## Background
An online brand supplies machine builders and repairers who fit their own drives. It needs an AC servo motor for belts and couplings on packaging and light assembly machines, fed by a separate drive in a cabinet. Many buyers will replace a worn motor, so a poor fit or a knock in the post comes straight back as a return.

## Goals
- 1.1 kW: 3.5 N m at 3000 rpm continuously, and 10.5 N m for 3 s.
- Full rating from a 200 V three-phase drive; insulation fit for 400 V drives, with distances to IEC 60664-1.
- Position feedback of 2000 pulses a turn, with commutation signals that need no setting after repair.
- Cogging under 0.1 N m peak to peak.
- Bearings that run 10,000 h without regreasing.
- Bearings and feedback replaceable without cutting or soldering a wire.
- Works cost below €170 at 6000 motors a year.

## Constraints
- Machine face: 110 mm H7 bore, 5 mm deep, and four M8 bolts on a 130 mm circle. The face offers 130 mm square.
- Existing pulleys and couplings: 19 mm bore, 6 mm key, on a shaft end 40 mm from the mounting face. They weigh up to 2 kg, with a belt pull of 400 N acting 23 mm in front of the face.
- At most 210 mm behind the face and 7.5 kg. On the cable side, nothing but the leads may stand more than 80 mm from the shaft's axis.
- Two free leads, at least 300 mm long with their plugs: four-way at 6.35 mm pitch for power, fifteen-way at 4.14 mm pitch for feedback.
- IP52, in a room of up to 40 °C, bolted to a steel plate of 400 mm square or more. No fan.
- Must survive a 0.8 m drop in its carton.

The designer's answer:

## Loads at the shaft end

1. **Design for the belt as well as the torque.** Power is 3.5 N m × 314 rad/s = 1.1 kW. Belt and pulley pull with 400 + 20 = 420 N. With bearing centres 14 and 130 mm behind the face, the front bearing carries 420 × 153/116 = 554 N and the rear one 420 × 37/116 = 134 N.

2. **The front bearing locates; the rear one floats.** A 6204 sits between a shoulder and a retaining ring, near the belt. A 6203 slides in the rear bell under a wave washer of about 137 N, so heat can lengthen the shaft. With the washer's upper limit of 160 N, the front bearing's equivalent load is 0.56 × 554 + 2.0 × 160 = 630 N. At a rating of 12.7 kN that gives (12,700/630)³ million turns, or about 45,000 h.

3. **The shaft is C45 steel.** Its weakest section is the pulley's keyway, which leaves 15.5 mm of the 19. Counted as a plain 15.5 mm round, it sees about 30 MPa at peak torque and full belt pull, against a yield above 300 MPa. The belt also bends the shaft at every turn, most sharply at the circlip's 19 mm groove: 420 N × 30 mm gives 19 MPa, or 75 MPa with a notch factor of 4, against a fatigue strength of about 250 MPa.

## Torque inside a 130 mm square

4. **The stator stack is the housing.** An aluminium tube with a 4.5 mm wall round the same 121 mm stack would fill the 130 mm limit. It would also add a piece, and a joint for the heat to cross. Instead, painted laminations lie between two cast bells, held by four M5 tie bolts. The flutes at the four corners make room for the M8 heads. This layout serves the cost aim.

5. **Twelve slots, one coil on each tooth, eight poles.** A winding in 24 slots would span three teeth per coil, with heads of about 25 mm. Ours stand 11 mm out of the core. The extra 14 mm at each end would make 186 mm into 214 mm, over the limit. The core is 60 mm long with a 64 mm bore. At 3.5 N m the shear in the gap is about 9 kPa, modest enough for a closed motor without a fan.

6. **Wind for 200 V, insulate for 400 V.** Each tooth takes 28 turns of 0.95 mm wire, with four coils in series per phase. The estimated back voltage is 148 V at 3000 rpm. Then 1100 W/(√3 × 148 V) = 4.3 A, and 4.8 A rated leaves room for losses. Polyester liners stand 4 mm out of the core as creepage distance. A T-shaped wedge shuts each slot and parts its two coils.

7. **Surface magnets in two offset rows.** Twelve slots and eight poles cog 24 times a turn, every 15°. Offsetting the rows by half of that, 7.5°, cancels most of it. One sintered core, used twice with the second turned over, gives the offset from a single die. At 3000 rpm each 16 g magnet pulls outward with about 45 N; glue and a 0.3 mm glass bandage hold it. The bandage clears the stator by 0.6 mm.

## Feedback that survives the post

8. **A magnetic drum.** An optical glass disc could crack in a dropped parcel. A single magnet on the shaft's end is cheaper, but has one period a turn, so every error of its field spreads over the whole turn. The drum's 250 poles need dividing only by eight for 2000 pulses. A second ring of eight poles gives commutation. Both rings are magnetised from the drum's keyway, in line with the rotor's key, so no angle needs setting after repair.

9. **Steel round the encoder.** A 3 mm base screens it from the rotor, and a 1 mm drawn cover from fields outside. A moulded cover would do neither that nor take knocks as well.

## Leads that come off without a soldering iron

10. **Lugs and a plug inside the motor.** Soldered leads would tie the rear bell to the stator. Instead, the phases end in ring lugs, screwed to three M4 posts on the connection board; the encoder lead plugs into its board. A three-way plug of 3 mm pitch would part two phases by less than 3 mm, short of the 4 mm of creepage at the slot ends. Its housing, for 125 °C, would also sit in an estimated 123 °C after a peak: two degrees are too few to rule out a melted housing and a short circuit. The posts keep over 4 mm from other bare metal and have no housing, and their lugs pass a small window one by one. Both leads turn flat along the side under low moulded blocks. The outermost face is 57.8 + 1.2 + 11 = 70 mm from the axis.

11. **Seals set by metal stops.** Bosses under the cover's lugs squeeze its foam gasket from 3 to 2 mm. Brass bushes set the outlet gaskets from 1.5 to 1.2 mm, whatever the screws' torque.

## How the pieces are made

At 6000 a year, dies and moulds cost less than machining from solid.

- Front bell: A356, gravity die-cast for its solid 11.5 mm flange, then turned. It has 2° of draft inside and 5° in its pockets; feeders go on hub and corners.
- Rear bell: A380, pressure die-cast for 3 mm walls and 20 mm fins; one slide forms the outside of the encoder outlet's post.
- Each bell's bearing seat is bored in one set-up with its spigot, to keep the air gap even.
- Laminations and end plates: stamped and laser-welded. Registers are bored, and the stack faced to 66 mm, on a mandrel in the stator's bore.
- Liners and wedges: extruded polyester, cut to length. End insulators and outlet blocks: moulded in glass-filled V0 plastics.
- Shaft: turned, milled and ground between centres. Rotor cores: pressed and sintered. Drum: turned and broached.
- Cover: drawn. Encoder base, sensor holder and balance rings: stamped.
- Foam and NBR gaskets: moulded. Boards: etched FR4.
- Bought: bearings, rings, keys, magnets, wire, encoder rings and read head, connectors, screws.

## Order of assembly

1. Weld and bore the stack; fit liners and insulators, wind, insert wedges, solder on the connection board, varnish.
2. Slide the front balance ring on the shaft, press on the cores, glue the magnets, add the rear ring, bandage, balance, and press on the rear bearing.
3. Fit front bearing and retaining ring in the bell, press in the rotor, fit the shaft's circlip.
4. Hold the shaft between centres and lower the stator on guide rods, because the magnets pull hard.
5. Screw the power lead's earth to the rear bell. Stand the bell open beside the stator, on its outlet side, and screw the phases to their posts by the colours marked on the board, with a spanner on each post. Add the wave washer, close the bell while the lead slips back out through its window, and tighten the tie bolts to 2.5 N m.
6. Pass the encoder lead's plug through its window, then fit encoder base and drum. Slide the read head against a 0.2 mm gauge foil and screw it down. Add board, outlets, gasket and cover.

For service, the cover gives access to the encoder, and the rear bell to the rotor. With the power outlet's block off, the lead slips in through its window until the bell stands open and the phases can be unscrewed. Pulling the rotor needs the same guides.

## Check against the brief

- Rated and peak torque: to be tested, with temperatures.
- Full rating at 200 V: to be tested; 148 V back voltage leaves reserve at 3000 rpm, but at 4000 rpm it would reach 197 V.
- 400 V insulation: to be tested. The distances at the phases' posts suffice: from a post's middle to the nearest coil pin is 9.17 mm, less 4.04 for the post's corner and 0.6 for the pin, which leaves 4.5 mm against the 4 mm of creepage at the slot ends. To the bell it is 4.2 mm. The board's copper isn't in the model yet: its solder lands may reach only 0.5 mm past a pin, and its tracks must keep the 4 mm too.
- 2000 pulses: met, 250 × 8. Commutation without setting: met; only the read head's gap is gauged.
- Cogging: to be tested; estimated at 0.05 N m if magnet width holds to 0.1 mm.
- Bearings: fatigue life met at 45,000 h; grease life to be tested.
- Repair without cutting or soldering: met, with the read head and its board changed as one.
- Cost: not costed; quotes for pieces and assembly must show less than €170 before release. The stack as housing, cast bells and one core die serve it.
- Machine face and shaft end: met; 118 mm flange on 130 mm, 110 h7 pilot 4 mm high in a 5 mm bore, 9 mm holes for M8 on a 130 mm circle, 6 mm key, and a shaft 40 mm out, 19 h6 up to a step 5 mm from the face.
- Length: met, 186 mm of 210. Cable side: met, 70 mm of 80.
- Mass: met by estimate; planned at 6 kg, with the pieces adding up to about 6.6 kg of the 7.5 allowed.
- Leads: met, about 340 mm for the shorter against 300 mm, with four ways at 6.35 mm and fifteen at 4.14 mm.
- IP52 and drop: to be tested; the carton isn't drawn yet, and its padding must be sized for 0.8 m. At the shaft only the bearing's own seal keeps water out; a recess takes a lip seal where needed.

Weak spots:

- The phases' posts may reach an estimated 123 °C after a peak. The power lead's cores are therefore ordered for 150 °C, and the connection board with a glass transition of 170 °C.
- Only the marked colours keep two phases from being swapped at their posts. The motor could then jerk or run away, so the colours must be checked before the bell is closed. The earth's lug fits the posts too, and a phase on the earth screw would make the housing live. Before any power is applied, a meter must therefore show that the power plug's earth contact is joined to the bell, and that its phases are not. A phase's lug fits the earth screw until that is made M5; this change is still open.
- The encoder's air reaches about 90 °C, and its board plug is rated 105 °C. The read head and the board's parts must be ordered for that too.
- There is no temperature sensor, so the drive must limit the current.
- There is no brake, so the shaft turns freely without power. Where a load could then fall, the machine needs a spring-applied brake on its driven shaft, sized for that load.

design.py (build123d, millimetres) builds the pieces and their assembly, and ends with product, the parts list, where each made piece names the folder of its shop programs. Its other words: bodies: what moves as one, the first standing still; joins: how the copies of a body hold; joints: a tree, each at 0 in the pose drawn; flexible: thin and springy; cables: drawn only; order: each copy with the way it comes from, and how far; show: about six seconds of the product at work; stands: false if it is held, hung or bolted down; mounted: what a wall, door or bench holds; yearly: how many are made in a year; spec: the ratings, loads, sizes and flows of such a product; drives: what moves each axis; tools: tool points with their payload; tolerances: datums, sizes and fits that matter, by piece. Part 1 of 2:

FILE: design.py
"""AC servo motor, 1.1 kW, 3.5 N m at 3000 rpm: 12 slots, 8 poles, magnetic drum encoder, 2000 pulses a turn.

The motor's own frame has z along the shaft, from the flange face to the rear; the outlets are on its -x side.
"""
import functools
import math

from build123d import *


# Outline shared by the stack and both bells
BODY_R = 60.5
BODY_FLATS = 117
PAD_WIDTH = 70  # the wide flat on the outlet side
FLUTE_R = 9
FLUTE_ANGLES = (45, 75, 105, 135, -45, -75, -105, -135)
OUTLINE_FILLET = 1.5

# Stations along the axis
STACK_FRONT = 37.5
STACK_REAR = 103.5
SHAFT_TIP = -40
COVER_END = 186

# Flange: pilot 110 h7 and four holes of 9 on a circle of 130
FLANGE = 118
FLANGE_T = 11.5
BOLT_CIRCLE_R = 65
MOUNT_HOLE = 9
FLANGE_CORNER = 13
PILOT_R = 55
PILOT_H = 4
HUB_FACE = -3  # hub and ribs lie behind the pilot's rim, clear of a pulley on the shaft's step
POCKET_R = (22, 51.5)
POCKET_FLOOR = 2
POCKET_DRAFT = 5
RIBS = 6
RIB_W = 8
SEAL_SEAT_R = 18  # takes an optional lip seal 20 x 36 x 7 to DIN 3760
SEAL_FLOOR = HUB_FACE + 7.3
SEAL_LIP_R = 15.5  # the seal stops on this lip, which lets the shaft's circlip through
FRAME_EARTH_Z = 6.5

# Die castings, inside
FRONT_STOCK = 1
REAR_STOCK = 0.5
FRONT_WALL = 4
REAR_WALL = 3
PAD_WALL = 5
DRAFT_OUT = 1
DRAFT_IN = 2
ROOM_FILLET = 2
DIE_FILLET = 0.6
REGISTER_R = 49.5
SPIGOT_PLAY = 0.015
SPIGOT_H = 2.5
SPIGOT_INNER_R = 47.3
TIE_R = 54
TIE_ANGLES = (60, 120, 240, 300)
TIE_BOSS_W = 12
TIE_HOLE = 5.5
TIE_PUNCH = 5.7
TIE_LENGTH = 110
TIE_SEAT = 30  # from the rear bell's joint face, as are the rear bell's other heights
TIE_COUNTERBORE = 9
FRONT_FLOOR = 6
FRONT_BOSS_R = 28.5
FRONT_BOSS_END = 25.5

# Bearings 6204 and 6203: bore, outside, width, inner ring's outside
FRONT_BEARING = (20, 47, 14, 28.6)
REAR_BEARING = (17, 40, 12, 24.4)
FRONT_BEARING_Z = 7
REAR_BEARING_Z = 124
CIRCLIP_T = 1.75
CIRCLIP_GROOVE = (49.5, 1.85)  # DIN 472 for a bore of 47
SHAFT_CLIP_T = 1.2
SHAFT_GROOVE = (19, 1.3)  # DIN 471 for a shaft of 20
WAVE_ROOM = 2
WAVE_WASHER = (33, 39, 0.6, 3.2)  # bore, outside, thickness, free height: 137 N as fitted, 87 to 160 N within the tolerances
REAR_SEAT_FLOOR = REAR_BEARING_Z - STACK_REAR + REAR_BEARING[2] + WAVE_ROOM

# Rear bell
REAR_LENGTH = 35
DECK_R = (55, 52.5)
DECK_Z = 38.5
FIN_TIP = 55
FIN_PITCH = 6
FIN_GROUPS = (30, 90, -30, -90)
FINS_A_GROUP = 6
FIN_ANGLES = [g + (i - (FINS_A_GROUP - 1) / 2) * FIN_PITCH for g in FIN_GROUPS for i in range(FINS_A_GROUP)] + [135, 141, -135, -141]
FIN_R = (43.5, 55)
FIN_TIP_R = (44.5, 52.5)
FIN_T = (2.5, 1.6)
FIN_BOSS_R = (2.45, 2.05)  # an ejector boss joins each pair of fins
FIN_BOSS_TOP = FIN_TIP - 1
POST_TOP = 65.5
POST_X = -42.5
POST_HALF = 22.5
POST_R = (35, 40)
POST_LIP = 2.4
POST_DRAFT = 1.5
POST_CORNER = 2
REAR_CEILING = (32, 35.5)
REAR_BOSS_R = 23.3
REAR_BOSS_END = 18.5
REAR_GAP_R = 6.5
PAD_Z = 39.5
ENCODER_PILOT = (9, 2.5)  # radius and height
EARTH_AT = (-43, -16, 27)
EARTH_LUG_T = 0.8
EARTH_WASHER_T = 0.5  # drawn flat, without its teeth

# Outlet blocks: x across, y along the lead, z away from the seat
BLOCK_W = 21
BLOCK_Y = (-19, 13)
BLOCK_H = 11
BLOCK_CHAMFER = (9, 4)
BLOCK_CORNER = 3
BLOCK_WALL = 2
BLOCK_SCREWS = [(-7, 8), (7, 8), (0, -14.5)]
BLOCK_SCREW_SEAT = 6.5
POWER_WINDOW = (-2.75, -4.5, 11.5, 12, 2)  # middle, sizes and corner: the power lead's four lugs pass one by one
SIGNAL_WINDOW = (-3.25, 13)  # y and diameter: the encoder lead's plug passes end first
WINDOW_DEPTH = 7
BLOCK_TAP = (2.5, 9, 2.05, 10)  # runs through the wall and is sealed by the screw's adhesive
LEAD_D = 8
CHAMBER_Y = (-10.5, 4)
CLAMP_RIB = (0.8, 2.2)  # how far it presses into the sheath, and its width
CLAMP_LAND = 0.3  # how far the channel presses into the sheath between the ribs
SADDLE = (7.8, 2.2, 0.6)  # its width and height in the channel, and how far it presses into the sheath
GASKET_FREE = 1.5
GASKET_SET = 1.2
BUSH = (2.7, 4, 7.8)  # bore, outside, length
OUTLET_SEATS = [(-57.8, 10.5), (-39.5, 52)]  # x and height on the rear bell: power, encoder
SEAT_LENGTH = 36
SEAT_PLAY = 0.3

# Stator, inside
SLOTS = 12
LAMINATION_T = 0.5
END_PLATE_T = 3
CORE_FRONT = STACK_FRONT + END_PLATE_T
CORE_REAR = STACK_REAR - END_PLATE_T
CORE_LENGTH = CORE_REAR - CORE_FRONT
LAMINATIONS = round(CORE_LENGTH / LAMINATION_T)
BORE_R = 32
TOOTH_W = 8.5
TIP_BACK = 34
SLOT_MOUTH = 3
YOKE = 44.5
HALF_PITCH = 180 / SLOTS
TOOTH_ANGLES = [2 * i * HALF_PITCH for i in range(SLOTS)]
SLOT_ANGLES = [a + HALF_PITCH for a in TOOTH_ANGLES]
LINER_T = 0.5
LINER_BEND = 0.5
CREEPAGE = 4  # from wire to iron, as IEC 60664-1 asks at 400 V
LINER_LENGTH = CORE_LENGTH + 2 * CREEPAGE
CROWN_R = 1.5  # the wire bends over this
BED_H = CREEPAGE + CROWN_R
HORN = (32.3, 35.4, 10)  # inner radius, back and height
INSULATOR_WALL = 1.5
INSULATOR_H = 12
INSULATOR_DRAFT = 0.6
WEDGE_T = 1
COIL_SPAN = (35.6, 43.7)
NEEDLE_LANE = 2.8  # between the two coils of a slot, for a winding needle of 2.2
TURNS = 28
WIRE_D = 0.95

# Connection board on the rear insulator
# U, V, W follow each other as the shaft turns anticlockwise, seen from its drive end: that is toward falling angles
PHASE_ANGLES = {"U": 180, "V": 150, "W": 210}  # the first coil of each phase; the others follow at quarter turns
TERMINAL_AT = (33.9, 2.5)  # along the tooth and to each side; a coil starts on the pin at the lower angle
TERMINAL = (1.2, 9, 4)  # diameter, length, depth in the horn
RING_Z = CORE_REAR + INSULATOR_H
RING_R = (31, 45.8)
PHASE_POST = (7, 6, 5.5)  # width across its flats, height, and diameter of its shank
PHASE_POST_R = 40
PHASE_LUGS = [(225, 30), (105, 150), (135, 150)]  # W, U, V: the post's angle, between two teeth, and the turn that points its lug toward the window

# Rotor
POLES = 8
SKEW = 7.5
ROTOR_CORE_R = 29.5
ROTOR_CORE_L = CORE_LENGTH / 2
MAGNET_SEAT = 26.5
MAGNET_W = 17  # this width cancels the cogging that the skew leaves
MAGNET_L = ROTOR_CORE_L - 0.2
MAGNET_R = 31.1
MAGNET_EDGE = 0.3  # its broken edges, and the radius in its seat
BANDAGE_T = 0.3
POLE_ANGLES = [SKEW / 2 + (i + 0.5) * 360 / POLES for i in range(POLES)]
BALANCE_R = 30
BALANCE_T = 4
BALANCE_BORE = 22.1  # bonded, as aluminium would lose a press fit when hot

# Shaft: end 19 h6 x 40 with a key 6 x 6 to DIN 6885
SHAFT_D = 19
SHAFT_STEP = -5
COLLAR_D = 28
ROTOR_BORE = 22
ROTOR_PRESS = 0.015  # light, as the sintered cores bear little hoop stress; the key carries the torque
BEARING_PRESS = 0.01
SHOULDER_D = 21.5
NECK_D = 12
STUB_D = 10
SHAFT_END = 160
CENTRE_HOLE = (2, 4.25, 5)  # DIN 332 A: drill, mouth, depth
KEY_W = 6
KEY_PRESS = 0.02  # P9
SHAFT_KEY = (SHAFT_D, -23, 30, KEY_W, 3.5)  # the seat's diameter, and the key's middle, length, width and depth
ROTOR_KEY = (ROTOR_BORE, (CORE_FRONT + CORE_REAR) / 2, 50, KEY_W, 3.5)
DRUM_KEY = (STUB_D, 153, 8, 3, 1.8)  # in line with the rotor's key, so that the encoder is in phase with the magnets
CORE_KEYWAY = (KEY_W + 0.06, 4.4, 2)  # width, depth and corner radius

# Encoder
BASE_Z = STACK_REAR + PAD_Z
BASE_R = 31
BASE_T = 3
BASE_HOLE = 3.6
BASE_BORE = 2 * ENCODER_PILOT[0] + 0.2
PILLAR_R = 26
PILLAR_ANGLES = (30, 150, 270)
PILLAR_H = 18
PILLAR_STUD = 8
DRUM_Z = 147
DRUM_R = 20
DRUM_RIM_T = 1.5
DRUM_HUB = (9, 6)  # radius and length
DRUM_W = 8
DRUM_KEYWAY = 6.4  # from the axis
POLE_RING = (9, 13.5, 1.5)  # radii and thickness
# The pole ring copies the rotor's poles. Each sensor stands one tooth ahead of its phase, so U switches with the back voltage U-V
HALL_ANGLES = {phase: (angle + 360 / SLOTS + 45) % 90 - 45 for phase, angle in PHASE_ANGLES.items()}
SENSOR_GAP = 0.2
SENSOR_T = 3.2
HOLDER_T = 1
HOLDER_TAB = 10
HOLDER_FOOT = 8
HOLDER_SCREWS = [(-16, 17.5), (16, 17.5)]
HOLDER_SLOT = (4.2, 3.2)  # the holder slides toward the drum until the head meets a gauge foil as thick as the gap
HOLDER_PEG = (1.5, 0.5, 2.5)  # diameter, height and x of two pegs, on which the head stands
HEAD_Z = DRUM_Z + DRUM_HUB[1] - BASE_Z - BASE_T
HOLDER_FACE = DRUM_R + SENSOR_GAP + SENSOR_T
HOLDER_H = 15.5
BOARD_Z = BASE_Z + BASE_T + PILLAR_H
BOARD_R = 31
BOARD_T = 1.6
BOARD_FLATS = (-25, 24)  # x where the lead passes, y where the sensor's flat cable passes
SOCKET_AT = (-19, -2)
SOCKET = (6.35, 18.65, 6.4)  # Molex Milli-Grid, 2 x 8
BOARD_PLUG = (4.8, 17, 8.2)

# Encoder cover
FOAM_FREE = 3
FOAM_SET = 2
LUG_SEAT = DECK_Z + FOAM_SET
LUG_BOSS_R = 3.2
COVER_Z = STACK_REAR + LUG_SEAT
COVER_H = COVER_END - COVER_Z
COVER_R = 37.5
COVER_T = 1
COVER_CORNER = 6
COVER_ROOT = 2.5
COVER_FLANGE_R = 42.5
COVER_SCREW_R = 46
COVER_LUG_R = 3.7

# Tapped blind holes: thread, its depth, tap drill, its depth
TIE_TAP = (5, 16, 4.2, 18.5)
FRAME_EARTH_TAP = (3, 4, 2.5, 5.5)
EARTH_TAP = (4, 6.5, 3.3, 8.5)
DECK_TAP = (3, 6, 2.5, 7.2)

CLEAR_M3 = 3.4
LEAD_IN = 0.5
AXIS_HEIGHT = FLANGE / 2
ON_BASE = (Align.CENTER, Align.CENTER, Align.MIN)
UNDER_TOP = (Align.CENTER, Align.CENTER, Align.MAX)


def tan(angle):
    return math.tan(math.radians(angle))


def polar(radius, angle):
    return radius * math.cos(math.radians(angle)), radius * math.sin(math.radians(angle))


def level(z):
    return Plane.XY.offset(z)


def half_section(points):
    """A closed profile of (radius, z), to be revolved about z."""
    with BuildSketch(Plane.XZ) as section:
        Polygon(*points, align=None)
    return section.sketch


def tapped(d, depth, tap_drill, drill_depth):
    """A tapped blind hole that enters at z = 0 and runs toward -z."""
    r = tap_drill / 2
    with BuildPart() as hole:
        revolve(half_section([(0, 0), (d / 2, 0), (d / 2, -depth), (r, -depth), (r, -drill_depth), (0, -drill_depth - r / tan(59))]))
    return hole.part


@functools.cache
def outline(grow=0.0):
    """The fluted outline of the body, larger all round by grow."""
    with BuildSketch() as body:
        Circle(BODY_R + grow)
        Rectangle(BODY_FLATS, PAD_WIDTH + 2 * grow, align=(Align.MAX, Align.CENTER))
        Rectangle(BODY_FLATS + 2 * grow, BODY_FLATS + 2 * grow, mode=Mode.INTERSECT)
        with Locations([polar(BOLT_CIRCLE_R, a) for a in FLUTE_ANGLES]):
            Circle(FLUTE_R - grow, mode=Mode.SUBTRACT)
        fillet([v for v in body.vertices() if v.Y and abs(v.Y) > 1], OUTLINE_FILLET + grow)
    return body.sketch


def bell_room(depth, wall):
    """A bell's hollow at that depth under its mouth: it follows the outline and leaves four bosses for the tie bolts."""
    inset = depth * tan(DRAFT_IN)
    wall += inset
    with BuildSketch() as bosses:
        with Locations([Rot(0, 0, a) for a in TIE_ANGLES]):
            Rectangle(BOLT_CIRCLE_R, TIE_BOSS_W + 2 * inset, align=(Align.MIN, Align.CENTER))
        Circle(SPIGOT_INNER_R - inset, mode=Mode.SUBTRACT)
    with BuildSketch() as room:
        Circle(BODY_R - wall)
        Rectangle(BODY_FLATS, PAD_WIDTH, align=(Align.MAX, Align.CENTER))
        Rectangle(BODY_FLATS - 2 * (PAD_WALL + inset), PAD_WIDTH - 2 * wall, mode=Mode.INTERSECT)
        Circle(BOLT_CIRCLE_R - FLUTE_R - wall)
        add(bosses.sketch, mode=Mode.SUBTRACT)
        fillet([v for v in room.vertices() if abs(v.Y) > 1 and math.hypot(v.X, v.Y) > REGISTER_R], ROOM_FILLET)
        fillet([v for v in room.vertices() if math.hypot(v.X, v.Y) < SPIGOT_INNER_R + 0.1 - inset], 1.5)
    return room.sketch


@functools.cache
def front_bell_casting():
    """The front bell as it leaves the gravity die, with stock on what is turned. The die parts at the flange's back."""
    # The solid flange is too thick for a pressure die
    grow, stock = (FLANGE - BODY_FLATS) / 2, FRONT_STOCK
    nose, mouth = -PILOT_H - stock, STACK_FRONT + SPIGOT_H + stock
    seat_r = FRONT_BEARING[1] / 2
    with BuildSketch(level(HUB_FACE)) as pockets:
        Circle(POCKET_R[1])
        Circle(POCKET_R[0], mode=Mode.SUBTRACT)
        with PolarLocations(0, RIBS // 2, angular_range=180):
            Rectangle(FLANGE, RIB_W, mode=Mode.SUBTRACT)
        fillet(pockets.vertices(), 2.5)
    with BuildPart() as pocket_steel:
        extrude(pockets.sketch, POCKET_FLOOR - HUB_FACE, dir=(0, 0, 1), taper=POCKET_DRAFT)
        fillet(pocket_steel.edges().group_by(Axis.Z)[-1], 1.5)
        revolve(half_section([(0, nose), (POCKET_R[1] + (HUB_FACE - nose) * tan(POCKET_DRAFT), nose), (POCKET_R[1], HUB_FACE), (0, HUB_FACE)]))
    with BuildPart() as room:
        loft([Pos(0, 0, z) * bell_room(mouth - z, FRONT_WALL) for z in (FRONT_FLOOR, mouth)], ruled=True)
        with Locations((0, 0, FRONT_FLOOR)):
            Cone(FRONT_BOSS_R + 0.8, FRONT_BOSS_R, FRONT_BOSS_END - FRONT_FLOOR, align=ON_BASE, mode=Mode.SUBTRACT)
        fillet(room.edges().group_by(Axis.Z)[0], 1.5)
    with BuildPart() as bell:
        with BuildSketch(level(FLANGE_T).rotated((180, 0, 0))):
            RectangleRounded(FLANGE, FLANGE, FLANGE_CORNER)
        extrude(amount=FLANGE_T + stock, taper=1.5)
        loft([Pos(0, 0, FLANGE_T) * outline(grow), Pos(0, 0, STACK_FRONT + stock) * outline()], ruled=True)
        revolve(half_section([(0, nose), (PILOT_R + stock, nose), (PILOT_R + stock + 0.2, -stock - 0.8), (PILOT_R + stock + 1, -stock), (0, -stock)]))
        revolve(half_section([(0, STACK_FRONT), (REGISTER_R + stock + 0.2, STACK_FRONT), (REGISTER_R + stock, mouth), (0, mouth)]))
        add([pocket_steel.part, room.part], mode=Mode.SUBTRACT)
        # The hub stays solid and takes the feeder; cored bearing seat with a relief for the inner ring
        with Locations((0, 0, HUB_FACE)):
            Cone(POCKET_R[0] - 0.7, POCKET_R[0] - 0.5, stock, align=UNDER_TOP)
        revolve(half_section([(0, FRONT_FLOOR), (SEAL_LIP_R - 4, FRONT_FLOOR), (SEAL_LIP_R, FRONT_BEARING_Z + stock), (seat_r - stock - 0.7, FRONT_BEARING_Z + stock),
                              (seat_r - stock, FRONT_BOSS_END), (0, FRONT_BOSS_END)]), mode=Mode.SUBTRACT)
    return bell.part


def joint_face_cut(z, way):
    """What the lathe takes off a bell's joint face at z; the spigot points along way."""
    r, tip = REGISTER_R - SPIGOT_PLAY, z + way * SPIGOT_H
    return half_section([(FLANGE, z), (r, z), (r, tip - way * LEAD_IN), (r - LEAD_IN, tip), (0, tip), (0, tip + way * 2), (FLANGE, tip + way * 2)])


def make_front_bell():
    seat_r, seat_end = FRONT_BEARING[1] / 2, FRONT_BEARING_Z + FRONT_BEARING[2]
    groove_r, groove_end = CIRCLIP_GROOVE[0] / 2, seat_end + CIRCLIP_GROOVE[1]
    with BuildPart() as bell:
        add(front_bell_casting())
        # Flange face and pilot; hub face, seal seat and its lip
        with Locations((0, 0, HUB_FACE)):
            Cylinder(POCKET_R[0], PILOT_H, align=UNDER_TOP, mode=Mode.SUBTRACT)
        revolve(half_section([(FLANGE, 0), (PILOT_R, 0), (PILOT_R, LEAD_IN - PILOT_H), (PILOT_R - LEAD_IN, -PILOT_H), (0, -PILOT_H), (0, -PILOT_H - 2), (FLANGE, -PILOT_H - 2)]), mode=Mode.SUBTRACT)
        revolve(half_section([(0, HUB_FACE), (SEAL_SEAT_R + LEAD_IN, HUB_FACE), (SEAL_SEAT_R, HUB_FACE + LEAD_IN), (SEAL_SEAT_R, SEAL_FLOOR), (SEAL_LIP_R, SEAL_FLOOR),
                              (SEAL_LIP_R, FRONT_BEARING_Z), (0, FRONT_BEARING_Z)]), mode=Mode.SUBTRACT)
        # Bearing seat and groove for the retaining ring
        revolve(half_section([(0, FRONT_BEARING_Z), (seat_r, FRONT_BEARING_Z), (seat_r, seat_end), (groove_r, seat_end), (groove_r, groove_end),
                              (seat_r, groove_end), (seat_r, FRONT_BOSS_END - LEAD_IN), (seat_r + LEAD_IN, FRONT_BOSS_END), (0, FRONT_BOSS_END)]), mode=Mode.SUBTRACT)
        revolve(joint_face_cut(STACK_FRONT, 1), mode=Mode.SUBTRACT)
        with PolarLocations(BOLT_CIRCLE_R, 4, 45):
            Cylinder(MOUNT_HOLE / 2, FLANGE_T, align=ON_BASE, mode=Mode.SUBTRACT)
        with Locations([(*polar(TIE_R, a), STACK_FRONT) for a in TIE_ANGLES]):
            add(tapped(*TIE_TAP), mode=Mode.SUBTRACT)
        with Locations(Plane((-FLANGE / 2, 0, FRAME_EARTH_Z), z_dir=(-1, 0, 0))):
            add(tapped(*FRAME_EARTH_TAP), mode=Mode.SUBTRACT)
    return bell.part


def post_profile(grow=0.0):
    """The encoder outlet's post seen along x, as (y, z) on the rear bell, larger by grow."""
    top = POST_HALF - (POST_TOP - REAR_LENGTH) * tan(POST_DRAFT)
    with BuildSketch(Plane.YZ) as profile:
        Polygon((-POST_HALF - grow, REAR_LENGTH), (POST_HALF + grow, REAR_LENGTH), (top + grow, POST_TOP + grow), (-top - grow, POST_TOP + grow), align=None)
        fillet(profile.vertices().group_by(Axis.Y)[-1], POST_CORNER + grow)
    return profile.sketch


def outlet_post():
    """A curved wall in the cover's notch, with a lip on top and a pad for the outlet block; a slide forms its outside."""
    height = POST_TOP - REAR_LENGTH
    x, z = OUTLET_SEATS[1]
    with BuildPart() as post:
        revolve(half_section([(POST_R[0], REAR_LENGTH + 1), (POST_R[1], REAR_LENGTH + 1), (POST_R[1], POST_TOP), (POST_R[0], POST_TOP)]))
        with BuildSketch(Plane.XZ):
            Polygon((0, POST_TOP - POST_LIP - 1.5), (0, POST_TOP), (POST_X + 0.1, POST_TOP), (POST_X, POST_TOP - POST_LIP), align=None)
        extrude(amount=POST_HALF + 1, both=True)
        with BuildSketch(outlet_plane(x - REAR_STOCK, z)):
            # The pad backs the gasket all round the block's chamber
            RectangleRounded(BLOCK_W, 2 * BLOCK_Y[1], BLOCK_CORNER)
            with Locations((0, BLOCK_SCREWS[2][1] + 2)):
                SlotOverall(10, 6, rotation=90)
        extrude(amount=-5, taper=-3)
        extrude(post_profile(), POST_X, mode=Mode.INTERSECT)
        with Locations((0, 0, REAR_LENGTH)):
            Cone(POST_R[0], POST_R[0] + height * tan(POST_DRAFT), height, align=ON_BASE, mode=Mode.SUBTRACT)
    return post.part


@functools.cache
def rear_bell_casting():
    """The rear bell as it leaves the pressure die; z = 0 is its joint face, and the die parts there."""
    stock = REAR_STOCK
    mouth, top = -SPIGOT_H - stock, PAD_Z + ENCODER_PILOT[1]
    seat_r, floor = REAR_BEARING[1] / 2, REAR_SEAT_FLOOR
    low, high = REAR_CEILING
    with BuildPart() as fin:
        for z, (inner, outer), t in ((REAR_LENGTH, FIN_R, FIN_T[0]), (FIN_TIP, FIN_TIP_R, FIN_T[1])):
            with BuildSketch(level(z)):
                with Locations(((inner + outer) / 2, 0)):
                    SlotOverall(outer - inner, t)
        loft(ruled=True)
    with BuildPart() as room:
        loft([Pos(0, 0, z) * bell_room(z - mouth, REAR_WALL) for z in (mouth, high)], ruled=True)
        revolve(half_section([(0, mouth), (FLANGE, mouth), (FLANGE, low), (DECK_R[1] - 1.5, low), (DECK_R[1] - 3.5, high), (0, high)]), mode=Mode.INTERSECT)
        # Bearing boss, ribs, and bosses for the pillars, the cover's screws and the earth screw
        with Locations((0, 0, REAR_BOSS_END)):
            Cone(REAR_BOSS_R, REAR_BOSS_R + 0.7, high - REAR_BOSS_END, align=ON_BASE, mode=Mode.SUBTRACT)
        with BuildSketch(level(high).rotated((180, 0, 0))):
            with Locations([Rot(0, 0, a) * Pos(35, 0) for a in TIE_ANGLES]):
                Rectangle(26, 3)
        extrude(amount=6, taper=3, mode=Mode.SUBTRACT)
        with Locations([(*polar(PILLAR_R, a), high) for a in PILLAR_ANGLES]):
            Cone(3, 3.25, 5, align=UNDER_TOP, mode=Mode.SUBTRACT)
        with Locations([(*polar(COVER_SCREW_R, a), high) for a in TIE_ANGLES]):
            Cone(2.8, 3.1, 4.5, align=UNDER_TOP, mode=Mode.SUBTRACT)
        with Locations(EARTH_AT):
            Cone(4, 4.4, high - EARTH_AT[2], align=ON_BASE, mode=Mode.SUBTRACT)
            Cone(1.5, 1.25, high - EARTH_AT[2] - 0.5, align=ON_BASE)
    with BuildPart() as bell:
        loft([Pos(0, 0, -stock) * outline(), Pos(0, 0, REAR_LENGTH) * outline(-REAR_LENGTH * tan(DRAFT_OUT))], ruled=True)
        fillet(bell.edges().group_by(Axis.Z)[-1], 0.7)
        revolve(half_section([(0, mouth), (REGISTER_R + stock, mouth), (REGISTER_R + stock + 0.2, 0), (0, 0)]))
        with Locations((0, 0, REAR_LENGTH)):
            Cone(DECK_R[0] - 0.5, DECK_R[1], DECK_Z - REAR_LENGTH, align=ON_BASE)
        add([fin.part.rotate(Axis.Z, a) for a in FIN_ANGLES])
        with Locations([(*polar(sum(FIN_TIP_R) / 2, (a + b) / 2), REAR_LENGTH) for a, b in zip(FIN_ANGLES[::2], FIN_ANGLES[1::2])]):
            Cone(*FIN_BOSS_R, FIN_BOSS_TOP - REAR_LENGTH, align=ON_BASE)
        add(outlet_post())
        # Pads and pilot for the encoder's base
        with Locations((0, 0, DECK_Z)):
            Cone(14, 13.5, PAD_Z + stock - DECK_Z, align=ON_BASE)
            Cone(ENCODER_PILOT[0] + 0.7, ENCODER_PILOT[0] + 0.4, top - DECK_Z, align=ON_BASE)
            with Locations([polar(PILLAR_R, a) for a in PILLAR_ANGLES]):
                Cone(3.4, 3.1, PAD_Z + stock - DECK_Z, align=ON_BASE)
            # The cover's lugs seat on these, which sets the squeeze of its gasket
            with Locations([polar(COVER_SCREW_R, a) for a in TIE_ANGLES]):
                Cone(LUG_BOSS_R, LUG_BOSS_R - 0.2, FOAM_SET + stock, align=ON_BASE)
        add(room.part, mode=Mode.SUBTRACT)
        # Cored bearing seat and shaft hole, with a web between them for the sprue
        revolve(half_section([(0, REAR_BOSS_END), (seat_r - 0.3, REAR_BOSS_END), (seat_r - 0.9, floor - stock), (0, floor - stock)]), mode=Mode.SUBTRACT)
        with Locations((0, 0, top)):
            Cone(REAR_GAP_R - 0.7, REAR_GAP_R - 0.3, 4.8, align=UNDER_TOP, mode=Mode.SUBTRACT)
        # Fillets under the deck, in the seat and round the pads
        for z, inner, outer in ((high, 0, DECK_R[1] - 2.5), (floor - stock, 0, seat_r), (DECK_Z, 0, BASE_R)):
            fillet([e for e in bell.edges().filter_by_position(Axis.Z, z - 1e-3, z + 1e-3) if e.bounding_box().size.Z < 1e-3 and inner < math.hypot((e @ 0.5).X, (e @ 0.5).Y) < outer], DIE_FILLET)
        # The tie bosses are cored from both sides, up to a web under each bolt's head
        with BuildSketch(level(-stock)):
            with Locations([Rot(0, 0, a) * Pos(TIE_R, 0) for a in TIE_ANGLES]):
                SlotOverall(9, 6.8, rotation=90)
        extrude(amount=TIE_SEAT - REAR_WALL, taper=1, mode=Mode.SUBTRACT)
        with Locations([(*polar(TIE_R, a), TIE_SEAT + stock) for a in TIE_ANGLES]):
            Cone(TIE_COUNTERBORE / 2 - 0.6, TIE_COUNTERBORE / 2 - 0.2, DECK_Z - TIE_SEAT, align=ON_BASE, mode=Mode.SUBTRACT)
    return bell.part


def outlet_plane(x, z):
    """An outlet block's own frame on the rear bell."""
    return Plane((x, 0, z), x_dir=(0, 0, -1), z_dir=(-1, 0, 0))


def make_rear_bell():
    seat_r, floor = REAR_BEARING[1] / 2, REAR_SEAT_FLOOR
    top = PAD_Z + ENCODER_PILOT[1]
    with BuildPart() as bell:
        add(rear_bell_casting())
        revolve(joint_face_cut(0, -1), mode=Mode.SUBTRACT)
        # Bearing seat and the gap round the shaft
        revolve(half_section([(0, REAR_BOSS_END), (seat_r + LEAD_IN, REAR_BOSS_END), (seat_r, REAR_BOSS_END + LEAD_IN), (seat_r, floor), (REAR_GAP_R, floor), (REAR_GAP_R, top), (0, top)]), mode=Mode.SUBTRACT)
        # Encoder pads and pilot
        revolve(half_section([(ENCODER_PILOT[0], PAD_Z), (BASE_R, PAD_Z), (BASE_R, top), (ENCODER_PILOT[0], top)]), mode=Mode.SUBTRACT)
        with Locations([(*polar(TIE_R, a), TIE_SEAT) for a in TIE_ANGLES]):
            Cylinder(TIE_COUNTERBORE / 2, DECK_Z - TIE_SEAT, align=ON_BASE, mode=Mode.SUBTRACT)
            Cylinder(TIE_HOLE / 2, TIE_SEAT, align=UNDER_TOP, mode=Mode.SUBTRACT)
        with Locations([(*polar(PILLAR_R, a), PAD_Z) for a in PILLAR_ANGLES]):
            add(tapped(*DECK_TAP), mode=Mode.SUBTRACT)
        with Locations([(*polar(COVER_SCREW_R, a), LUG_SEAT) for a in TIE_ANGLES]):
            Cylinder(TIE_COUNTERBORE / 2, 1, align=ON_BASE, mode=Mode.SUBTRACT)
            add(tapped(*DECK_TAP), mode=Mode.SUBTRACT)
        with Locations(Plane(EARTH_AT, z_dir=(0, 0, -1))):
            add(tapped(*EARTH_TAP), mode=Mode.SUBTRACT)
        # Seats and screw holes for the outlet blocks
        for x, z in OUTLET_SEATS:
            with BuildSketch(outlet_plane(x, z)):
                with Locations((0, BLOCK_Y[0] - SEAT_PLAY)):
                    RectangleRounded(BLOCK_W + 2 * SEAT_PLAY, SEAT_LENGTH, BLOCK_CORNER + SEAT_PLAY, align=(Align.CENTER, Align.MIN))
            extrude(amount=1, mode=Mode.SUBTRACT)
            with Locations(outlet_plane(x, z)):
                with Locations(BLOCK_SCREWS):
                    Cylinder(BLOCK_TAP[0] / 2, BLOCK_TAP[1], align=UNDER_TOP, mode=Mode.SUBTRACT)
        # Windows for the leads
        with BuildSketch(outlet_plane(*OUTLET_SEATS[0])):
            with Locations(POWER_WINDOW[:2]):
                RectangleRounded(*POWER_WINDOW[2:])
        with BuildSketch(outlet_plane(*OUTLET_SEATS[1])):
            with Locations((0, SIGNAL_WINDOW[0])):
                Circle(SIGNAL_WINDOW[1] / 2)
        extrude(amount=-WINDOW_DEPTH, mode=Mode.SUBTRACT)
    return bell.part


def slot_corners(inset=0.0):
    """Half a slot about +x, inside its walls by inset: the corner behind the tip, the one at the yoke, the apex."""
    c, s = polar(1, HALF_PITCH)
    side, yoke = TOOTH_W / 2 + inset, YOKE - inset
    return [(TIP_BACK + inset, ((TIP_BACK + inset) * s - side) / c), (yoke * c + side * s, yoke * s - side * c), (yoke / c, 0)]


def slot_section():
    """One slot about +x, with its mouth reaching into the bore."""
    half = [(BORE_R - 2, SLOT_MOUTH / 2), (TIP_BACK, SLOT_MOUTH / 2), *slot_corners()]
    with BuildSketch() as slot:
        Polygon(*[(x, -y) for x, y in half], *half[-2::-1], align=None)
        fillet([v for v in slot.vertices() if v.X > BORE_R], 0.4)
    return slot.sketch


def make_stator_lamination():
    """Twelve slots round the bore; a tooth stands on +x."""
    with BuildPart() as lamination:
        with BuildSketch():
            add(outline())
            Circle(BORE_R, mode=Mode.SUBTRACT)
            with PolarLocations(0, SLOTS, HALF_PITCH):
                add(slot_section(), mode=Mode.SUBTRACT)
            with Locations([polar(TIE_R, a) for a in TIE_ANGLES]):
                Circle(TIE_PUNCH / 2, mode=Mode.SUBTRACT)
        extrude(amount=LAMINATION_T)
    return lamination.part


def make_stack_end_plate():
    """Closes the stack. Its top is faced and its register bored on the welded stack, from the stator's bore; they seat and centre the bell."""
    with BuildPart() as plate:
        extrude(outline(), END_PLATE_T)
        revolve(half_section([(0, 0), (REGISTER_R, 0), (REGISTER_R, END_PLATE_T - LEAD_IN), (REGISTER_R + LEAD_IN, END_PLATE_T), (0, END_PLATE_T)]), mode=Mode.SUBTRACT)
        with Locations([polar(TIE_R, a) for a in TIE_ANGLES]):
            Cylinder(TIE_HOLE / 2, END_PLATE_T, align=ON_BASE, mode=Mode.SUBTRACT)
    return plate.part


def both_sides(half):
    """A closed outline from its half on +y."""
    return [(x, -y) for x, y in half] + [(x, y) for x, y in half[::-1] if y]


def make_slot_liner():
    """Lines the slot's floor and flanks, and turns in behind the tooth tips; it stands out of the core by the creepage."""
    with BuildPart() as liner:
        with BuildSketch():
            for inset, mode in ((0, Mode.ADD), (LINER_T, Mode.SUBTRACT)):
                with BuildSketch(mode=mode) as skin:
                    Polygon(*both_sides(slot_corners(inset)), align=None)
                    fillet(skin.vertices(), LINER_BEND + LINER_T - inset)
            with Locations((TIP_BACK, 0)):
                Rectangle(4 * LINER_T, SLOT_MOUTH, mode=Mode.SUBTRACT)
        extrude(amount=LINER_LENGTH)
    return liner.part


def wedge_section():
    """A T: its head shuts the slot behind the liner's lips, and its stem parts the two phases in the slot."""
    (front, half), _, (apex, _) = slot_corners(LINER_T)
    back, end, edge = front + WEDGE_T, apex - 0.3, half - 0.02
    return both_sides([(front, edge - LINER_BEND), (front + LINER_BEND, edge), (back, edge), (back, WEDGE_T / 2), (end, WEDGE_T / 2)])


def make_slot_wedge():
    with BuildPart() as wedge:
        with BuildSketch():
            Polygon(*wedge_section(), align=None)
        extrude(amount=LINER_LENGTH)
    return wedge.part


def insulator_tooth():
    """What stands on the tooth on +x: a crowned bed, hollow below, and a horn on the tip with holes for two terminal pins."""
    inner, back, height = HORN
    half, lean = TOOTH_W / 2, BED_H * tan(INSULATOR_DRAFT)
    shoe = [Vector(x, -y).rotate(Axis.Z, HALF_PITCH) for x, y in ((BORE_R - 1, SLOT_MOUTH / 2), (TIP_BACK, SLOT_MOUTH / 2), slot_corners()[0])]
    with BuildPart() as tooth:
        with BuildSketch():
            Polygon(*both_sides([*[(p.X, p.Y) for p in shoe], (back, half)]), align=None)
        extrude(amount=height, taper=INSULATOR_DRAFT)
        Cone(inner, inner + height * tan(INSULATOR_DRAFT), height, align=ON_BASE, mode=Mode.SUBTRACT)
        with BuildSketch(Plane.YZ.offset(back - 0.5)) as bed:
            Polygon((-half, 0), (half, 0), (half - lean, BED_H), (lean - half, BED_H), align=None)
            fillet(bed.vertices().group_by(Axis.Y)[-1], CROWN_R)
        extrude(amount=YOKE - back + 1)
        with Locations([(TERMINAL_AT[0], way * TERMINAL_AT[1], height) for way in (-1, 1)]):
            Cylinder(TERMINAL[0] / 2 + 0.05, TERMINAL[2], align=UNDER_TOP, mode=Mode.SUBTRACT)
        add(bed_hollow(), mode=Mode.SUBTRACT)
    return tooth.part


def bed_hollow():
    with BuildPart() as hollow:
        with BuildSketch():
            with Locations(((TIP_BACK + YOKE) / 2, 0)):
                RectangleRounded(YOKE - TIP_BACK, TOOTH_W - 2 * INSULATOR_WALL, 1)
        extrude(amount=BED_H - INSULATOR_WALL, taper=1)
        fillet(hollow.edges().group_by(Axis.Z)[-1], 0.5)
    return hollow.part


def yoke_plan(grow):
    """The twelve slot floors as one outline, larger all round by grow."""
    with BuildSketch() as plan:
        RegularPolygon(YOKE + grow, SLOTS, major_radius=False, rotation=HALF_PITCH)
        fillet(plan.vertices(), LINER_BEND + LINER_T + grow)
    return plan.sketch


def make_end_insulator():
    """Lies on the end of the core, located by the liners; its wall follows the slots' floors and carries the connection board."""
    lean, tooth = INSULATOR_H * tan(INSULATOR_DRAFT), insulator_tooth()
    with BuildPart() as insulator:
        loft([yoke_plan(INSULATOR_WALL), Pos(0, 0, INSULATOR_H) * yoke_plan(INSULATOR_WALL - lean)], ruled=True)
        loft([yoke_plan(0), Pos(0, 0, INSULATOR_H) * yoke_plan(lean)], ruled=True, mode=Mode.SUBTRACT)
        add([tooth.rotate(Axis.Z, a) for a in TOOTH_ANGLES])
    return insulator.part


def make_coil():
    """The turns round the tooth on +x, over liners and beds; z = 0 is the middle of the core."""
    # The turns are drawn as one body
    eye = (TOOTH_W + 2 * LINER_T, CORE_LENGTH + 2 * BED_H)
    with BuildPart() as coil:
        for u in COIL_SPAN:
            build = u * tan(HALF_PITCH) - NEEDLE_LANE / 2 / polar(1, HALF_PITCH)[0] - eye[0] / 2
            with BuildSketch(Plane.YZ.offset(u)):
                RectangleRounded(eye[0] + 2 * build, eye[1] + 2 * build, build + CROWN_R)
        loft(ruled=True)
        fillet(coil.faces().sort_by(Axis.X)[-1].edges(), 0.8)
        with BuildSketch(Plane.YZ):
            RectangleRounded(*eye, CROWN_R)
        extrude(amount=YOKE, mode=Mode.SUBTRACT)
    return coil.part


def terminal_places():
    """The start and the end of each coil, tooth by tooth."""
    return [Rot(0, 0, a) * Pos(TERMINAL_AT[0], way * TERMINAL_AT[1]) for a in TOOTH_ANGLES for way in (-1, 1)]


def make_terminal_pin():
    with BuildPart() as pin:
        Cylinder(TERMINAL[0] / 2, TERMINAL[1], align=ON_BASE)
        chamfer(pin.edges().filter_by(GeomType.CIRCLE), 0.3)
    return pin.part


def make_connection_board():
    """Joins the coils to three phases in star; each phase has a post for its lug."""
    with BuildPart() as board:
        with BuildSketch():
            Circle(RING_R[1])
            Circle(RING_R[0], mode=Mode.SUBTRACT)
            with Locations(terminal_places()):
                Circle(TERMINAL[0] / 2 + 0.1, mode=Mode.SUBTRACT)
            with Locations([polar(PHASE_POST_R, a) for a, _ in PHASE_LUGS]):
                Circle(PHASE_POST[2] / 2 + 0.1, mode=Mode.SUBTRACT)
        extrude(amount=BOARD_T)
    return board.part


def make_phase_post():
    """A spanner holds its hexagon while the lug is screwed on, which spares the solder round its shank."""
    width, height, shank = PHASE_POST
    with BuildPart() as post:
        with BuildSketch():
            RegularPolygon(width / 2, 6, major_radius=False)
        extrude(amount=height)
        Cylinder(shank / 2, BOARD_T, align=UNDER_TOP)
        with Locations((0, 0, height)):
            Cylinder(4 / 2, height + BOARD_T, align=UNDER_TOP, mode=Mode.SUBTRACT)
    return post.part


def shaft_steps():
    """Diameter, start and end of each length of the shaft, and the chamfer that leads on to it."""
    collar, seat = FRONT_BEARING_Z + FRONT_BEARING[2], CORE_FRONT - BALANCE_T
    rear_seat_end = REAR_BEARING_Z + REAR_BEARING[2] + 1
    return [(SHAFT_D, SHAFT_TIP, SHAFT_STEP, 0.7), (FRONT_BEARING[0] + BEARING_PRESS, SHAFT_STEP, collar, 0.3), (COLLAR_D, collar, seat, 0.3),
            (ROTOR_BORE + ROTOR_PRESS, seat, CORE_REAR + BALANCE_T + 1, 0.2), (SHOULDER_D, CORE_REAR + BALANCE_T + 1, REAR_BEARING_Z, 0.3),
            (REAR_BEARING[0] + BEARING_PRESS, REAR_BEARING_Z, rear_seat_end, 0.7), (NECK_D, rear_seat_end, DRUM_Z, 0.3), (STUB_D - 0.02, DRUM_Z, SHAFT_END, 0.5)]


def shaft_profile():
    points = []
    for d, start, end, lead in shaft_steps():
        r, middle = d / 2, d == COLLAR_D
        points += [(r - lead, start), (r, start + lead)] if start < CORE_FRONT - BALANCE_T else [(r, start)]
        points += [(r, end - lead), (r - lead, end)] if middle or start >= CORE_FRONT - BALANCE_T else [(r, end)]
    return points


def make_shaft():
    drill, mouth, depth = CENTRE_HOLE
    centre = [(mouth / 2, 0), (drill / 2, (mouth - drill) / 2 / tan(30)), (drill / 2, depth), (0, depth + drill / 2 / tan(59))]
    groove = make_ring(SHAFT_GROOVE[0] / 2, COLLAR_D, SHAFT_GROOVE[1])
    with BuildPart() as shaft:
        revolve(half_section([(r, SHAFT_TIP + z) for r, z in centre[::-1]] + shaft_profile() + [(r, SHAFT_END - z) for r, z in centre]))
        with Locations((0, 0, FRONT_BEARING_Z - SHAFT_GROOVE[1])):
            add(groove, mode=Mode.SUBTRACT)
        for d, middle, length, width, depth in (SHAFT_KEY, ROTOR_KEY, DRUM_KEY):
            with BuildSketch(key_plane(d, middle, depth)):
                SlotOverall(length, width - KEY_PRESS)
            extrude(amount=width, mode=Mode.SUBTRACT)
    return shaft.part


def key_plane(d, z, depth):
    return Plane((0, d / 2 - depth, z), x_dir=(0, 0, 1), z_dir=(0, 1, 0))


def make_key(length, width):
    with BuildPart() as key:
        with BuildSketch():
            SlotOverall(length, width)
        extrude(amount=width)
        chamfer(key.edges().group_by(Axis.Z)[-1], width / 20)
    return key.part


@functools.cache
def rotor_core_section(bore=ROTOR_BORE):
    """Eight magnet seats between low ribs. The keyway on +y is off the middle between two poles by half the skew, so the second core is turned over."""
    width, depth, corner = CORE_KEYWAY
    with BuildSketch() as section:
        Circle(ROTOR_CORE_R)
        with Locations([Rot(0, 0, a) * Pos(MAGNET_SEAT, 0) for a in POLE_ANGLES]):
            Rectangle(6, MAGNET_W + 0.3, align=(Align.MIN, Align.CENTER), mode=Mode.SUBTRACT)
        fillet([v for v in section.vertices() if abs(v.Y) > 0.1], MAGNET_EDGE)
        Circle(bore / 2, mode=Mode.SUBTRACT)
        RectangleRounded(width, ROTOR_BORE / 2 + depth, corner, align=(Align.CENTER, Align.MIN), mode=Mode.SUBTRACT)
    return section.sketch


def make_rotor_core():
    with BuildPart() as core:
        extrude(rotor_core_section(), ROTOR_CORE_L)
        with Locations((0, 0, 0), Plane((0, 0, ROTOR_CORE_L), z_dir=(0, 0, -1))):
            Cone(ROTOR_BORE / 2 + LEAD_IN, ROTOR_BORE / 2, LEAD_IN, align=ON_BASE, mode=Mode.SUBTRACT)
    return core.part


def make_magnet():
    with BuildPart() as magnet:
        with BuildSketch() as section:
            Circle(MAGNET_R)
            with Locations((MAGNET_SEAT, 0)):
                Rectangle(10, MAGNET_W, align=(Align.MIN, Align.CENTER), mode=Mode.INTERSECT)
            chamfer(section.vertices().group_by(Axis.X)[0], MAGNET_EDGE)
        extrude(amount=MAGNET_L / 2, both=True)
    return magnet.part


def make_ring(inner, outer, height):
    with BuildPart() as ring:
        revolve(half_section([(inner, 0), (outer, 0), (outer, height), (inner, height)]))
    return ring.part


def make_balance_ring():
    """Keeps the magnets endwise; its face is drilled when the rotor is balanced."""
    # Those holes differ from rotor to rotor and are left off
    with BuildPart() as ring:
        revolve(half_section([(BALANCE_BORE / 2, 0), (BALANCE_R, 0), (BALANCE_R, BALANCE_T), (BALANCE_BORE / 2, BALANCE_T)]))
        chamfer(ring.edges().filter_by(GeomType.CIRCLE).group_by(SortBy.RADIUS)[0], LEAD_IN)
    return ring.part


def ball_race(bore, outside):
    """Pitch radius and ball radius."""
    return (bore + outside) / 4, (outside - bore) * 0.145


def make_inner_ring(bore, outside, width, shoulder):
    pitch_r, ball = ball_race(bore, outside)
    with BuildPart() as ring:
        revolve(half_section([(bore / 2, 0), (shoulder / 2, 0), (shoulder / 2, width), (bore / 2, width)]))
        fillet(ring.edges().filter_by(GeomType.CIRCLE).group_by(SortBy.RADIUS)[0], 0.8)
        with Locations((0, 0, width / 2)):
            Torus(pitch_r, ball + 0.03, mode=Mode.SUBTRACT)
    return ring.part


def make_outer_ring(bore, outside, width, shoulder):
    # Both seals and the row of balls are drawn as part of this ring
    pitch_r, ball = ball_race(bore, outside)
    inner, land, outer = shoulder / 2 + 0.3, outside / 2 - 3.3, outside / 2
    side = [(outer, 0), (land, 0), (land, 0.3), (inner, 0.3), (inner, 1.2), (pitch_r + 0.6 * ball, 1.2)]
    with BuildPart() as ring:
        revolve(half_section(side + [(r, width - z) for r, z in side[::-1]]))
        fillet(ring.edges().filter_by(GeomType.CIRCLE).group_by(SortBy.RADIUS)[-1], 0.8)
        with Locations((0, 0, width / 2)):
            Torus(pitch_r, ball)
    return ring.part


def make_retaining_ring():
    outer = CIRCLIP_GROOVE[0] / 2
    with BuildPart() as ring:
        with BuildSketch():
            Circle(outer)
            with Locations((0, 0.9)):
                Circle(outer - 3.5, mode=Mode.SUBTRACT)
            with Locations([polar(outer - 3.6, 90 + a) for a in (-17, 17)]):
                Circle(2.9)
                Circle(1.25, mode=Mode.SUBTRACT)
            Rectangle(7, outer + 1, align=(Align.CENTER, Align.MIN), mode=Mode.SUBTRACT)
        extrude(amount=CIRCLIP_T)
    return ring.part


def make_shaft_circlip():
    inner = SHAFT_GROOVE[0] / 2
    with BuildPart() as ring:
        with BuildSketch():
            with Locations((0, -0.6)):
                Circle(inner + 2)
            with Locations([polar(inner + 2, 90 + a) for a in (-15, 15)]):
                Circle(2.1)
                Circle(1, mode=Mode.SUBTRACT)
            Circle(inner, mode=Mode.SUBTRACT)
            Rectangle(2.4, inner + 5, align=(Align.CENTER, Align.MIN), mode=Mode.SUBTRACT)
        extrude(amount=SHAFT_CLIP_T)
    return ring.part


def make_wave_washer():
    """Three waves, drawn 0.1 into each face that it presses."""
    # The waves are drawn as flats and ramps
    (bore, outside, t, _), steps = WAVE_WASHER, 12
    rise = (WAVE_ROOM + 0.2 - t) / 2
    with BuildPart() as washer:
        for i in range(steps):
            for a in (360 * i / steps, 360 * (i + 1) / steps):
                z = WAVE_ROOM / 2 + rise * (1 if (round(a * steps / 360) // 2) % 2 else -1)
                with BuildSketch(Plane.XZ.rotated((0, 0, a))):
                    with Locations(((bore + outside) / 4, z)):
                        Rectangle((outside - bore) / 2, t)
            loft(ruled=True)
    return washer.part

def make_encoder_base():
    with BuildPart() as base:
        with BuildSketch():
            Circle(BASE_R)
            Circle(BASE_BORE / 2, mode=Mode.SUBTRACT)
            with Locations([polar(PILLAR_R, a) for a in PILLAR_ANGLES]):
                Circle(BASE_HOLE / 2, mode=Mode.SUBTRACT)
            with Locations(HOLDER_SCREWS):
                Circle(3 / 2, mode=Mode.SUBTRACT)
        extrude(amount=BASE_T)
    return base.part


def make_pillar():
    with BuildPart() as pillar:
        with BuildSketch():
            RegularPolygon(5.5 / 2, 6, major_radius=False)
        extrude(amount=PILLAR_H)
        Cylinder(1.5, PILLAR_STUD, align=UNDER_TOP)
        with Locations((0, 0, PILLAR_H)):
            Cylinder(1.5, 8, align=UNDER_TOP, mode=Mode.SUBTRACT)
    return pillar.part


def drum_profile():
    """From the bore's front round the outside to the bore's rear."""
    bore, (hub_r, hub_l), rim = STUB_D / 2, DRUM_HUB, DRUM_R - DRUM_RIM_T
    top, spigot = hub_l + DRUM_W, POLE_RING[0] - 0.03
    return [(bore, 0.4), (bore + 0.4, 0), (hub_r - 0.3, 0), (hub_r, 0.3), (hub_r, hub_l), (rim - 0.33, hub_l), (rim - 0.03, hub_l + 0.3), (rim - 0.03, top - 0.3), (rim - 0.33, top),
            (spigot, top), (spigot, top + POLE_RING[2] - 0.3), (spigot - 0.3, top + POLE_RING[2]), (bore, top + POLE_RING[2])]


def make_encoder_drum():
    with BuildPart() as drum:
        revolve(half_section(drum_profile()))
        with BuildSketch(Plane.YZ):
            with Locations((0, DRUM_HUB[1] / 2)):
                Circle(3 / 2)
        extrude(amount=DRUM_HUB[0], mode=Mode.SUBTRACT)
        with BuildSketch():
            Rectangle(DRUM_KEY[3], DRUM_KEYWAY, align=(Align.CENTER, Align.MIN))
        extrude(amount=DRUM_HUB[1] + DRUM_W + POLE_RING[2], mode=Mode.SUBTRACT)
    return drum.part


def holder_foot():
    with BuildSketch() as foot:
        with Locations((0, HOLDER_SCREWS[0][1])):
            SlotCenterToCenter(2 * HOLDER_SCREWS[1][0], HOLDER_FOOT)
        with Locations(HOLDER_SCREWS):
            SlotOverall(*HOLDER_SLOT, rotation=90, mode=Mode.SUBTRACT)
    return foot.sketch


def make_sensor_holder():
    face, t = HOLDER_FACE, HOLDER_T
    with BuildPart() as holder:
        extrude(holder_foot(), t)
        with BuildSketch(Plane.YZ) as tab:
            Polygon((DRUM_R, 0), (face + t, 0), (face + t, HOLDER_H), (face, HOLDER_H), (face, t), (DRUM_R, t), align=None)
            fillet(tab.vertices().sort_by_distance((face + t, 0, 0))[0], 2 * t)
            fillet(tab.vertices().sort_by_distance((face, t, 0))[0], t)
        extrude(amount=HOLDER_TAB / 2, both=True)
        # Half-sheared pegs, each with its pit behind
        d, height, x = HOLDER_PEG
        for y, mode in ((face, Mode.ADD), (face + t, Mode.SUBTRACT)):
            with BuildSketch(Plane.XZ.offset(-y)):
                with Locations([(way * x, HEAD_Z - d / 2) for way in (-1, 1)]):
                    Circle(d / 2)
            extrude(amount=height, mode=mode)
    return holder.part


def make_read_head():
    with BuildPart() as head:
        Box(8, SENSOR_T, DRUM_W, align=(Align.CENTER, Align.MIN, Align.MIN))
    return head.part


def make_encoder_board():
    with BuildPart() as board:
        with BuildSketch():
            Circle(BOARD_R)
            with Locations((BOARD_FLATS[0], SOCKET_AT[1] - 0.5)):
                RectangleRounded(12, 19, 1.5, align=(Align.MAX, Align.CENTER), mode=Mode.SUBTRACT)
            with Locations((0, BOARD_FLATS[1])):
                Rectangle(BOARD_R * 2, 10, align=(Align.CENTER, Align.MIN), mode=Mode.SUBTRACT)
            with Locations([polar(PILLAR_R, a) for a in PILLAR_ANGLES]):
                Circle(3.2 / 2, mode=Mode.SUBTRACT)
        extrude(amount=BOARD_T)
    return board.part


def make_board_socket():
    """A shrouded header with its keying slot."""
    width, length, height = SOCKET
    with BuildPart() as socket:
        Box(*SOCKET, align=ON_BASE)
        with Locations((0, 0, 1.5)):
            Box(*BOARD_PLUG, align=ON_BASE, mode=Mode.SUBTRACT)
            Box(width, 4, height, align=(Align.MIN, Align.CENTER, Align.MIN), mode=Mode.SUBTRACT)
    return socket.part


def make_board_plug():
    width, length, height = BOARD_PLUG
    with BuildPart() as plug:
        Box(width + 0.06, length, height, align=ON_BASE)
        Box(SOCKET[0] / 2, 3.8, 5, align=(Align.MIN, Align.CENTER, Align.MIN))
        with Locations((0, 0, height)):
            with GridLocations(2, 2, 2, 8):
                Box(1.4, 1.4, 3, align=UNDER_TOP, mode=Mode.SUBTRACT)
    return plug.part


@functools.cache
def cover_flange():
    with BuildSketch() as flange:
        Circle(COVER_FLANGE_R)
        with Locations([Rot(0, 0, a) * Pos(COVER_SCREW_R + COVER_LUG_R, 0) for a in TIE_ANGLES]):
            RectangleRounded(20, 14, COVER_LUG_R, align=(Align.MAX, Align.CENTER))
        fillet([v for v in flange.vertices() if abs(math.hypot(v.X, v.Y) - COVER_FLANGE_R) < 1e-4 and abs(v.Y) > 1], 2)
        with Locations([polar(COVER_SCREW_R, a) for a in TIE_ANGLES]):
            Circle(CLEAR_M3 / 2, mode=Mode.SUBTRACT)
    return flange.sketch


def cover_form(inset, reach):
    """All that lies under the cover's outer skin (inset 0) or inner skin (inset = its thickness), out to reach."""
    r, top, brim = COVER_R - inset, COVER_H - inset, COVER_T - inset
    with BuildSketch(Plane.XZ) as form:
        Polygon((0, -10), (reach, -10), (reach, brim), (r, brim), (r, top), (0, top), align=None)
        fillet(form.vertices().sort_by_distance((r, top, 0))[0], COVER_CORNER - inset)
        fillet(form.vertices().sort_by_distance((r, brim, 0))[0], COVER_ROOT + inset)
    return form.sketch


def make_encoder_cover():
    with BuildPart() as cover:
        revolve(cover_form(0, BODY_R))
        revolve(cover_form(COVER_T, BODY_R), mode=Mode.SUBTRACT)
        extrude(cover_flange(), COVER_H, mode=Mode.INTERSECT)
        # The notch goes over the outlet's post
        extrude(Pos(0, 0, -LUG_SEAT) * post_profile(FOAM_SET), -BODY_R, mode=Mode.SUBTRACT)
    return cover.part


def gasket_band():
    """The width of the cover's gasket where it climbs the post."""
    lean = COVER_H * tan(3)
    return half_section([(COVER_R - 3, 0), (COVER_R + 3, 0), (COVER_R + 3 - lean, COVER_H), (COVER_R - 3 + lean, COVER_H)])


def make_cover_gasket():
    """A ring of closed-cell foam that climbs over the outlet's post."""
    # Drawn free; the cover squeezes it by a third
    with BuildPart() as arch:
        extrude(Pos(0, 0, -DECK_Z) * post_profile(FOAM_FREE), -BODY_R)
        revolve(gasket_band(), mode=Mode.INTERSECT)
    with BuildPart() as gasket:
        with BuildSketch():
            Circle(COVER_FLANGE_R)
            Circle(COVER_R - 3, mode=Mode.SUBTRACT)
        extrude(amount=FOAM_FREE)
        add(arch.part)
        extrude(Pos(0, 0, -DECK_Z) * post_profile(), -BODY_R, mode=Mode.SUBTRACT)
    return gasket.part


def block_plan():
    with BuildSketch() as plan:
        with Locations((0, BLOCK_Y[0])):
            RectangleRounded(BLOCK_W, BLOCK_Y[1] - BLOCK_Y[0], BLOCK_CORNER, align=(Align.CENTER, Align.MIN))
    return plan.sketch


def lead_channel(r, y):
    """The channel's section at y: round over the lead and flared toward the seat."""
    foot = max(r + 0.15, SADDLE[0] / 2)
    with BuildSketch(Plane.XZ.offset(-y)) as channel:
        with Locations((0, LEAD_D / 2)):
            Circle(r)
        Polygon((-foot, 0), (foot, 0), (r, LEAD_D / 2), (-r, LEAD_D / 2), align=None)
    return channel.sketch


def chamber_plan():
    with BuildSketch() as plan:
        with Locations((0, sum(CHAMBER_Y) / 2)):
            RectangleRounded(BLOCK_W - 2 * BLOCK_WALL, CHAMBER_Y[1] - CHAMBER_Y[0], 2)
    return plan.sketch


@functools.cache
def block_room():
    """The hollow of an outlet block: a chamber for the cores, and a channel with two ribs that bite the lead's sheath."""
    (rib, width), start, end = CLAMP_RIB, CHAMBER_Y[1], BLOCK_Y[1]
    channel = [(lead_channel(LEAD_D / 2 - bite, a), a - b) for bite, a, b in ((rib, 0, end), (CLAMP_LAND, start + width, end - 1 - width), (0, end - 1, end))]
    with BuildPart() as room:
        extrude(chamber_plan(), BLOCK_H - BLOCK_WALL - 0.3, taper=1)
        fillet(room.edges().group_by(Axis.Z)[-1], 1)
        with Locations([(x * 6.2, BLOCK_SCREWS[2][1]) for x in (-1, 1)]):
            Cone(2.4, 2.25, 6, align=ON_BASE)
        for section, length in channel:
            extrude(section, length)
    return room.part


def make_outlet_block():
    with BuildPart() as block:
        extrude(block_plan(), BLOCK_H, taper=1)
        with BuildSketch(Plane.YZ):
            Polygon((BLOCK_Y[0], BLOCK_H - BLOCK_CHAMFER[1]), (BLOCK_Y[0] + BLOCK_CHAMFER[0], BLOCK_H), (BLOCK_Y[0], BLOCK_H), align=None)
        extrude(amount=BLOCK_W, both=True, mode=Mode.SUBTRACT)
        add(block_room(), mode=Mode.SUBTRACT)
        with Locations(BLOCK_SCREWS):
            # Seats for the bushes
            Cone(BUSH[1] / 2 + 0.02, BUSH[1] / 2 - 0.04, BLOCK_SCREW_SEAT, align=ON_BASE, mode=Mode.SUBTRACT)
            with Locations((0, 0, BLOCK_SCREW_SEAT)):
                Cone(2.35, 2.45, BLOCK_H - BLOCK_SCREW_SEAT, align=ON_BASE, mode=Mode.SUBTRACT)
        # A sight hole onto the sheath, outside the inner rib
        with Locations((0, BLOCK_SCREWS[0][1], BLOCK_H)):
            Cone(0.75, 0.85, 4, align=UNDER_TOP, mode=Mode.SUBTRACT)
    return block.part


def make_outlet_bush():
    """It takes the screw's force past the plastic, seats on the bell and sets the gasket's squeeze."""
    # The knurl is left off
    bore, outside, length = BUSH
    with BuildPart() as bush:
        Cylinder(outside / 2, length, align=ON_BASE)
        chamfer(bush.edges().sort_by(Axis.Z)[0], 0.1)
        Cylinder(bore / 2, length, align=ON_BASE, mode=Mode.SUBTRACT)
    return bush.part


def make_outlet_gasket():
    """Its saddle fills the channel under the lead and presses the lead against the ribs."""
    # Drawn free; the block squeezes it by a fifth
    width, height, bite = SADDLE
    with BuildPart() as gasket:
        with BuildSketch():
            add(block_plan())
            add(chamber_plan(), mode=Mode.SUBTRACT)
            with Locations(BLOCK_SCREWS):
                Circle(BUSH[1] / 2 + 0.1, mode=Mode.SUBTRACT)
        extrude(amount=GASKET_FREE)
        with BuildSketch(Plane.XZ.offset(-CHAMBER_Y[1])):
            Rectangle(width, GASKET_SET + height, align=(Align.CENTER, Align.MIN))
            with Locations((0, GASKET_SET + bite + LEAD_D / 2)):
                Circle(LEAD_D / 2, mode=Mode.SUBTRACT)
        extrude(amount=CHAMBER_Y[1] - BLOCK_Y[1])
    return gasket.part
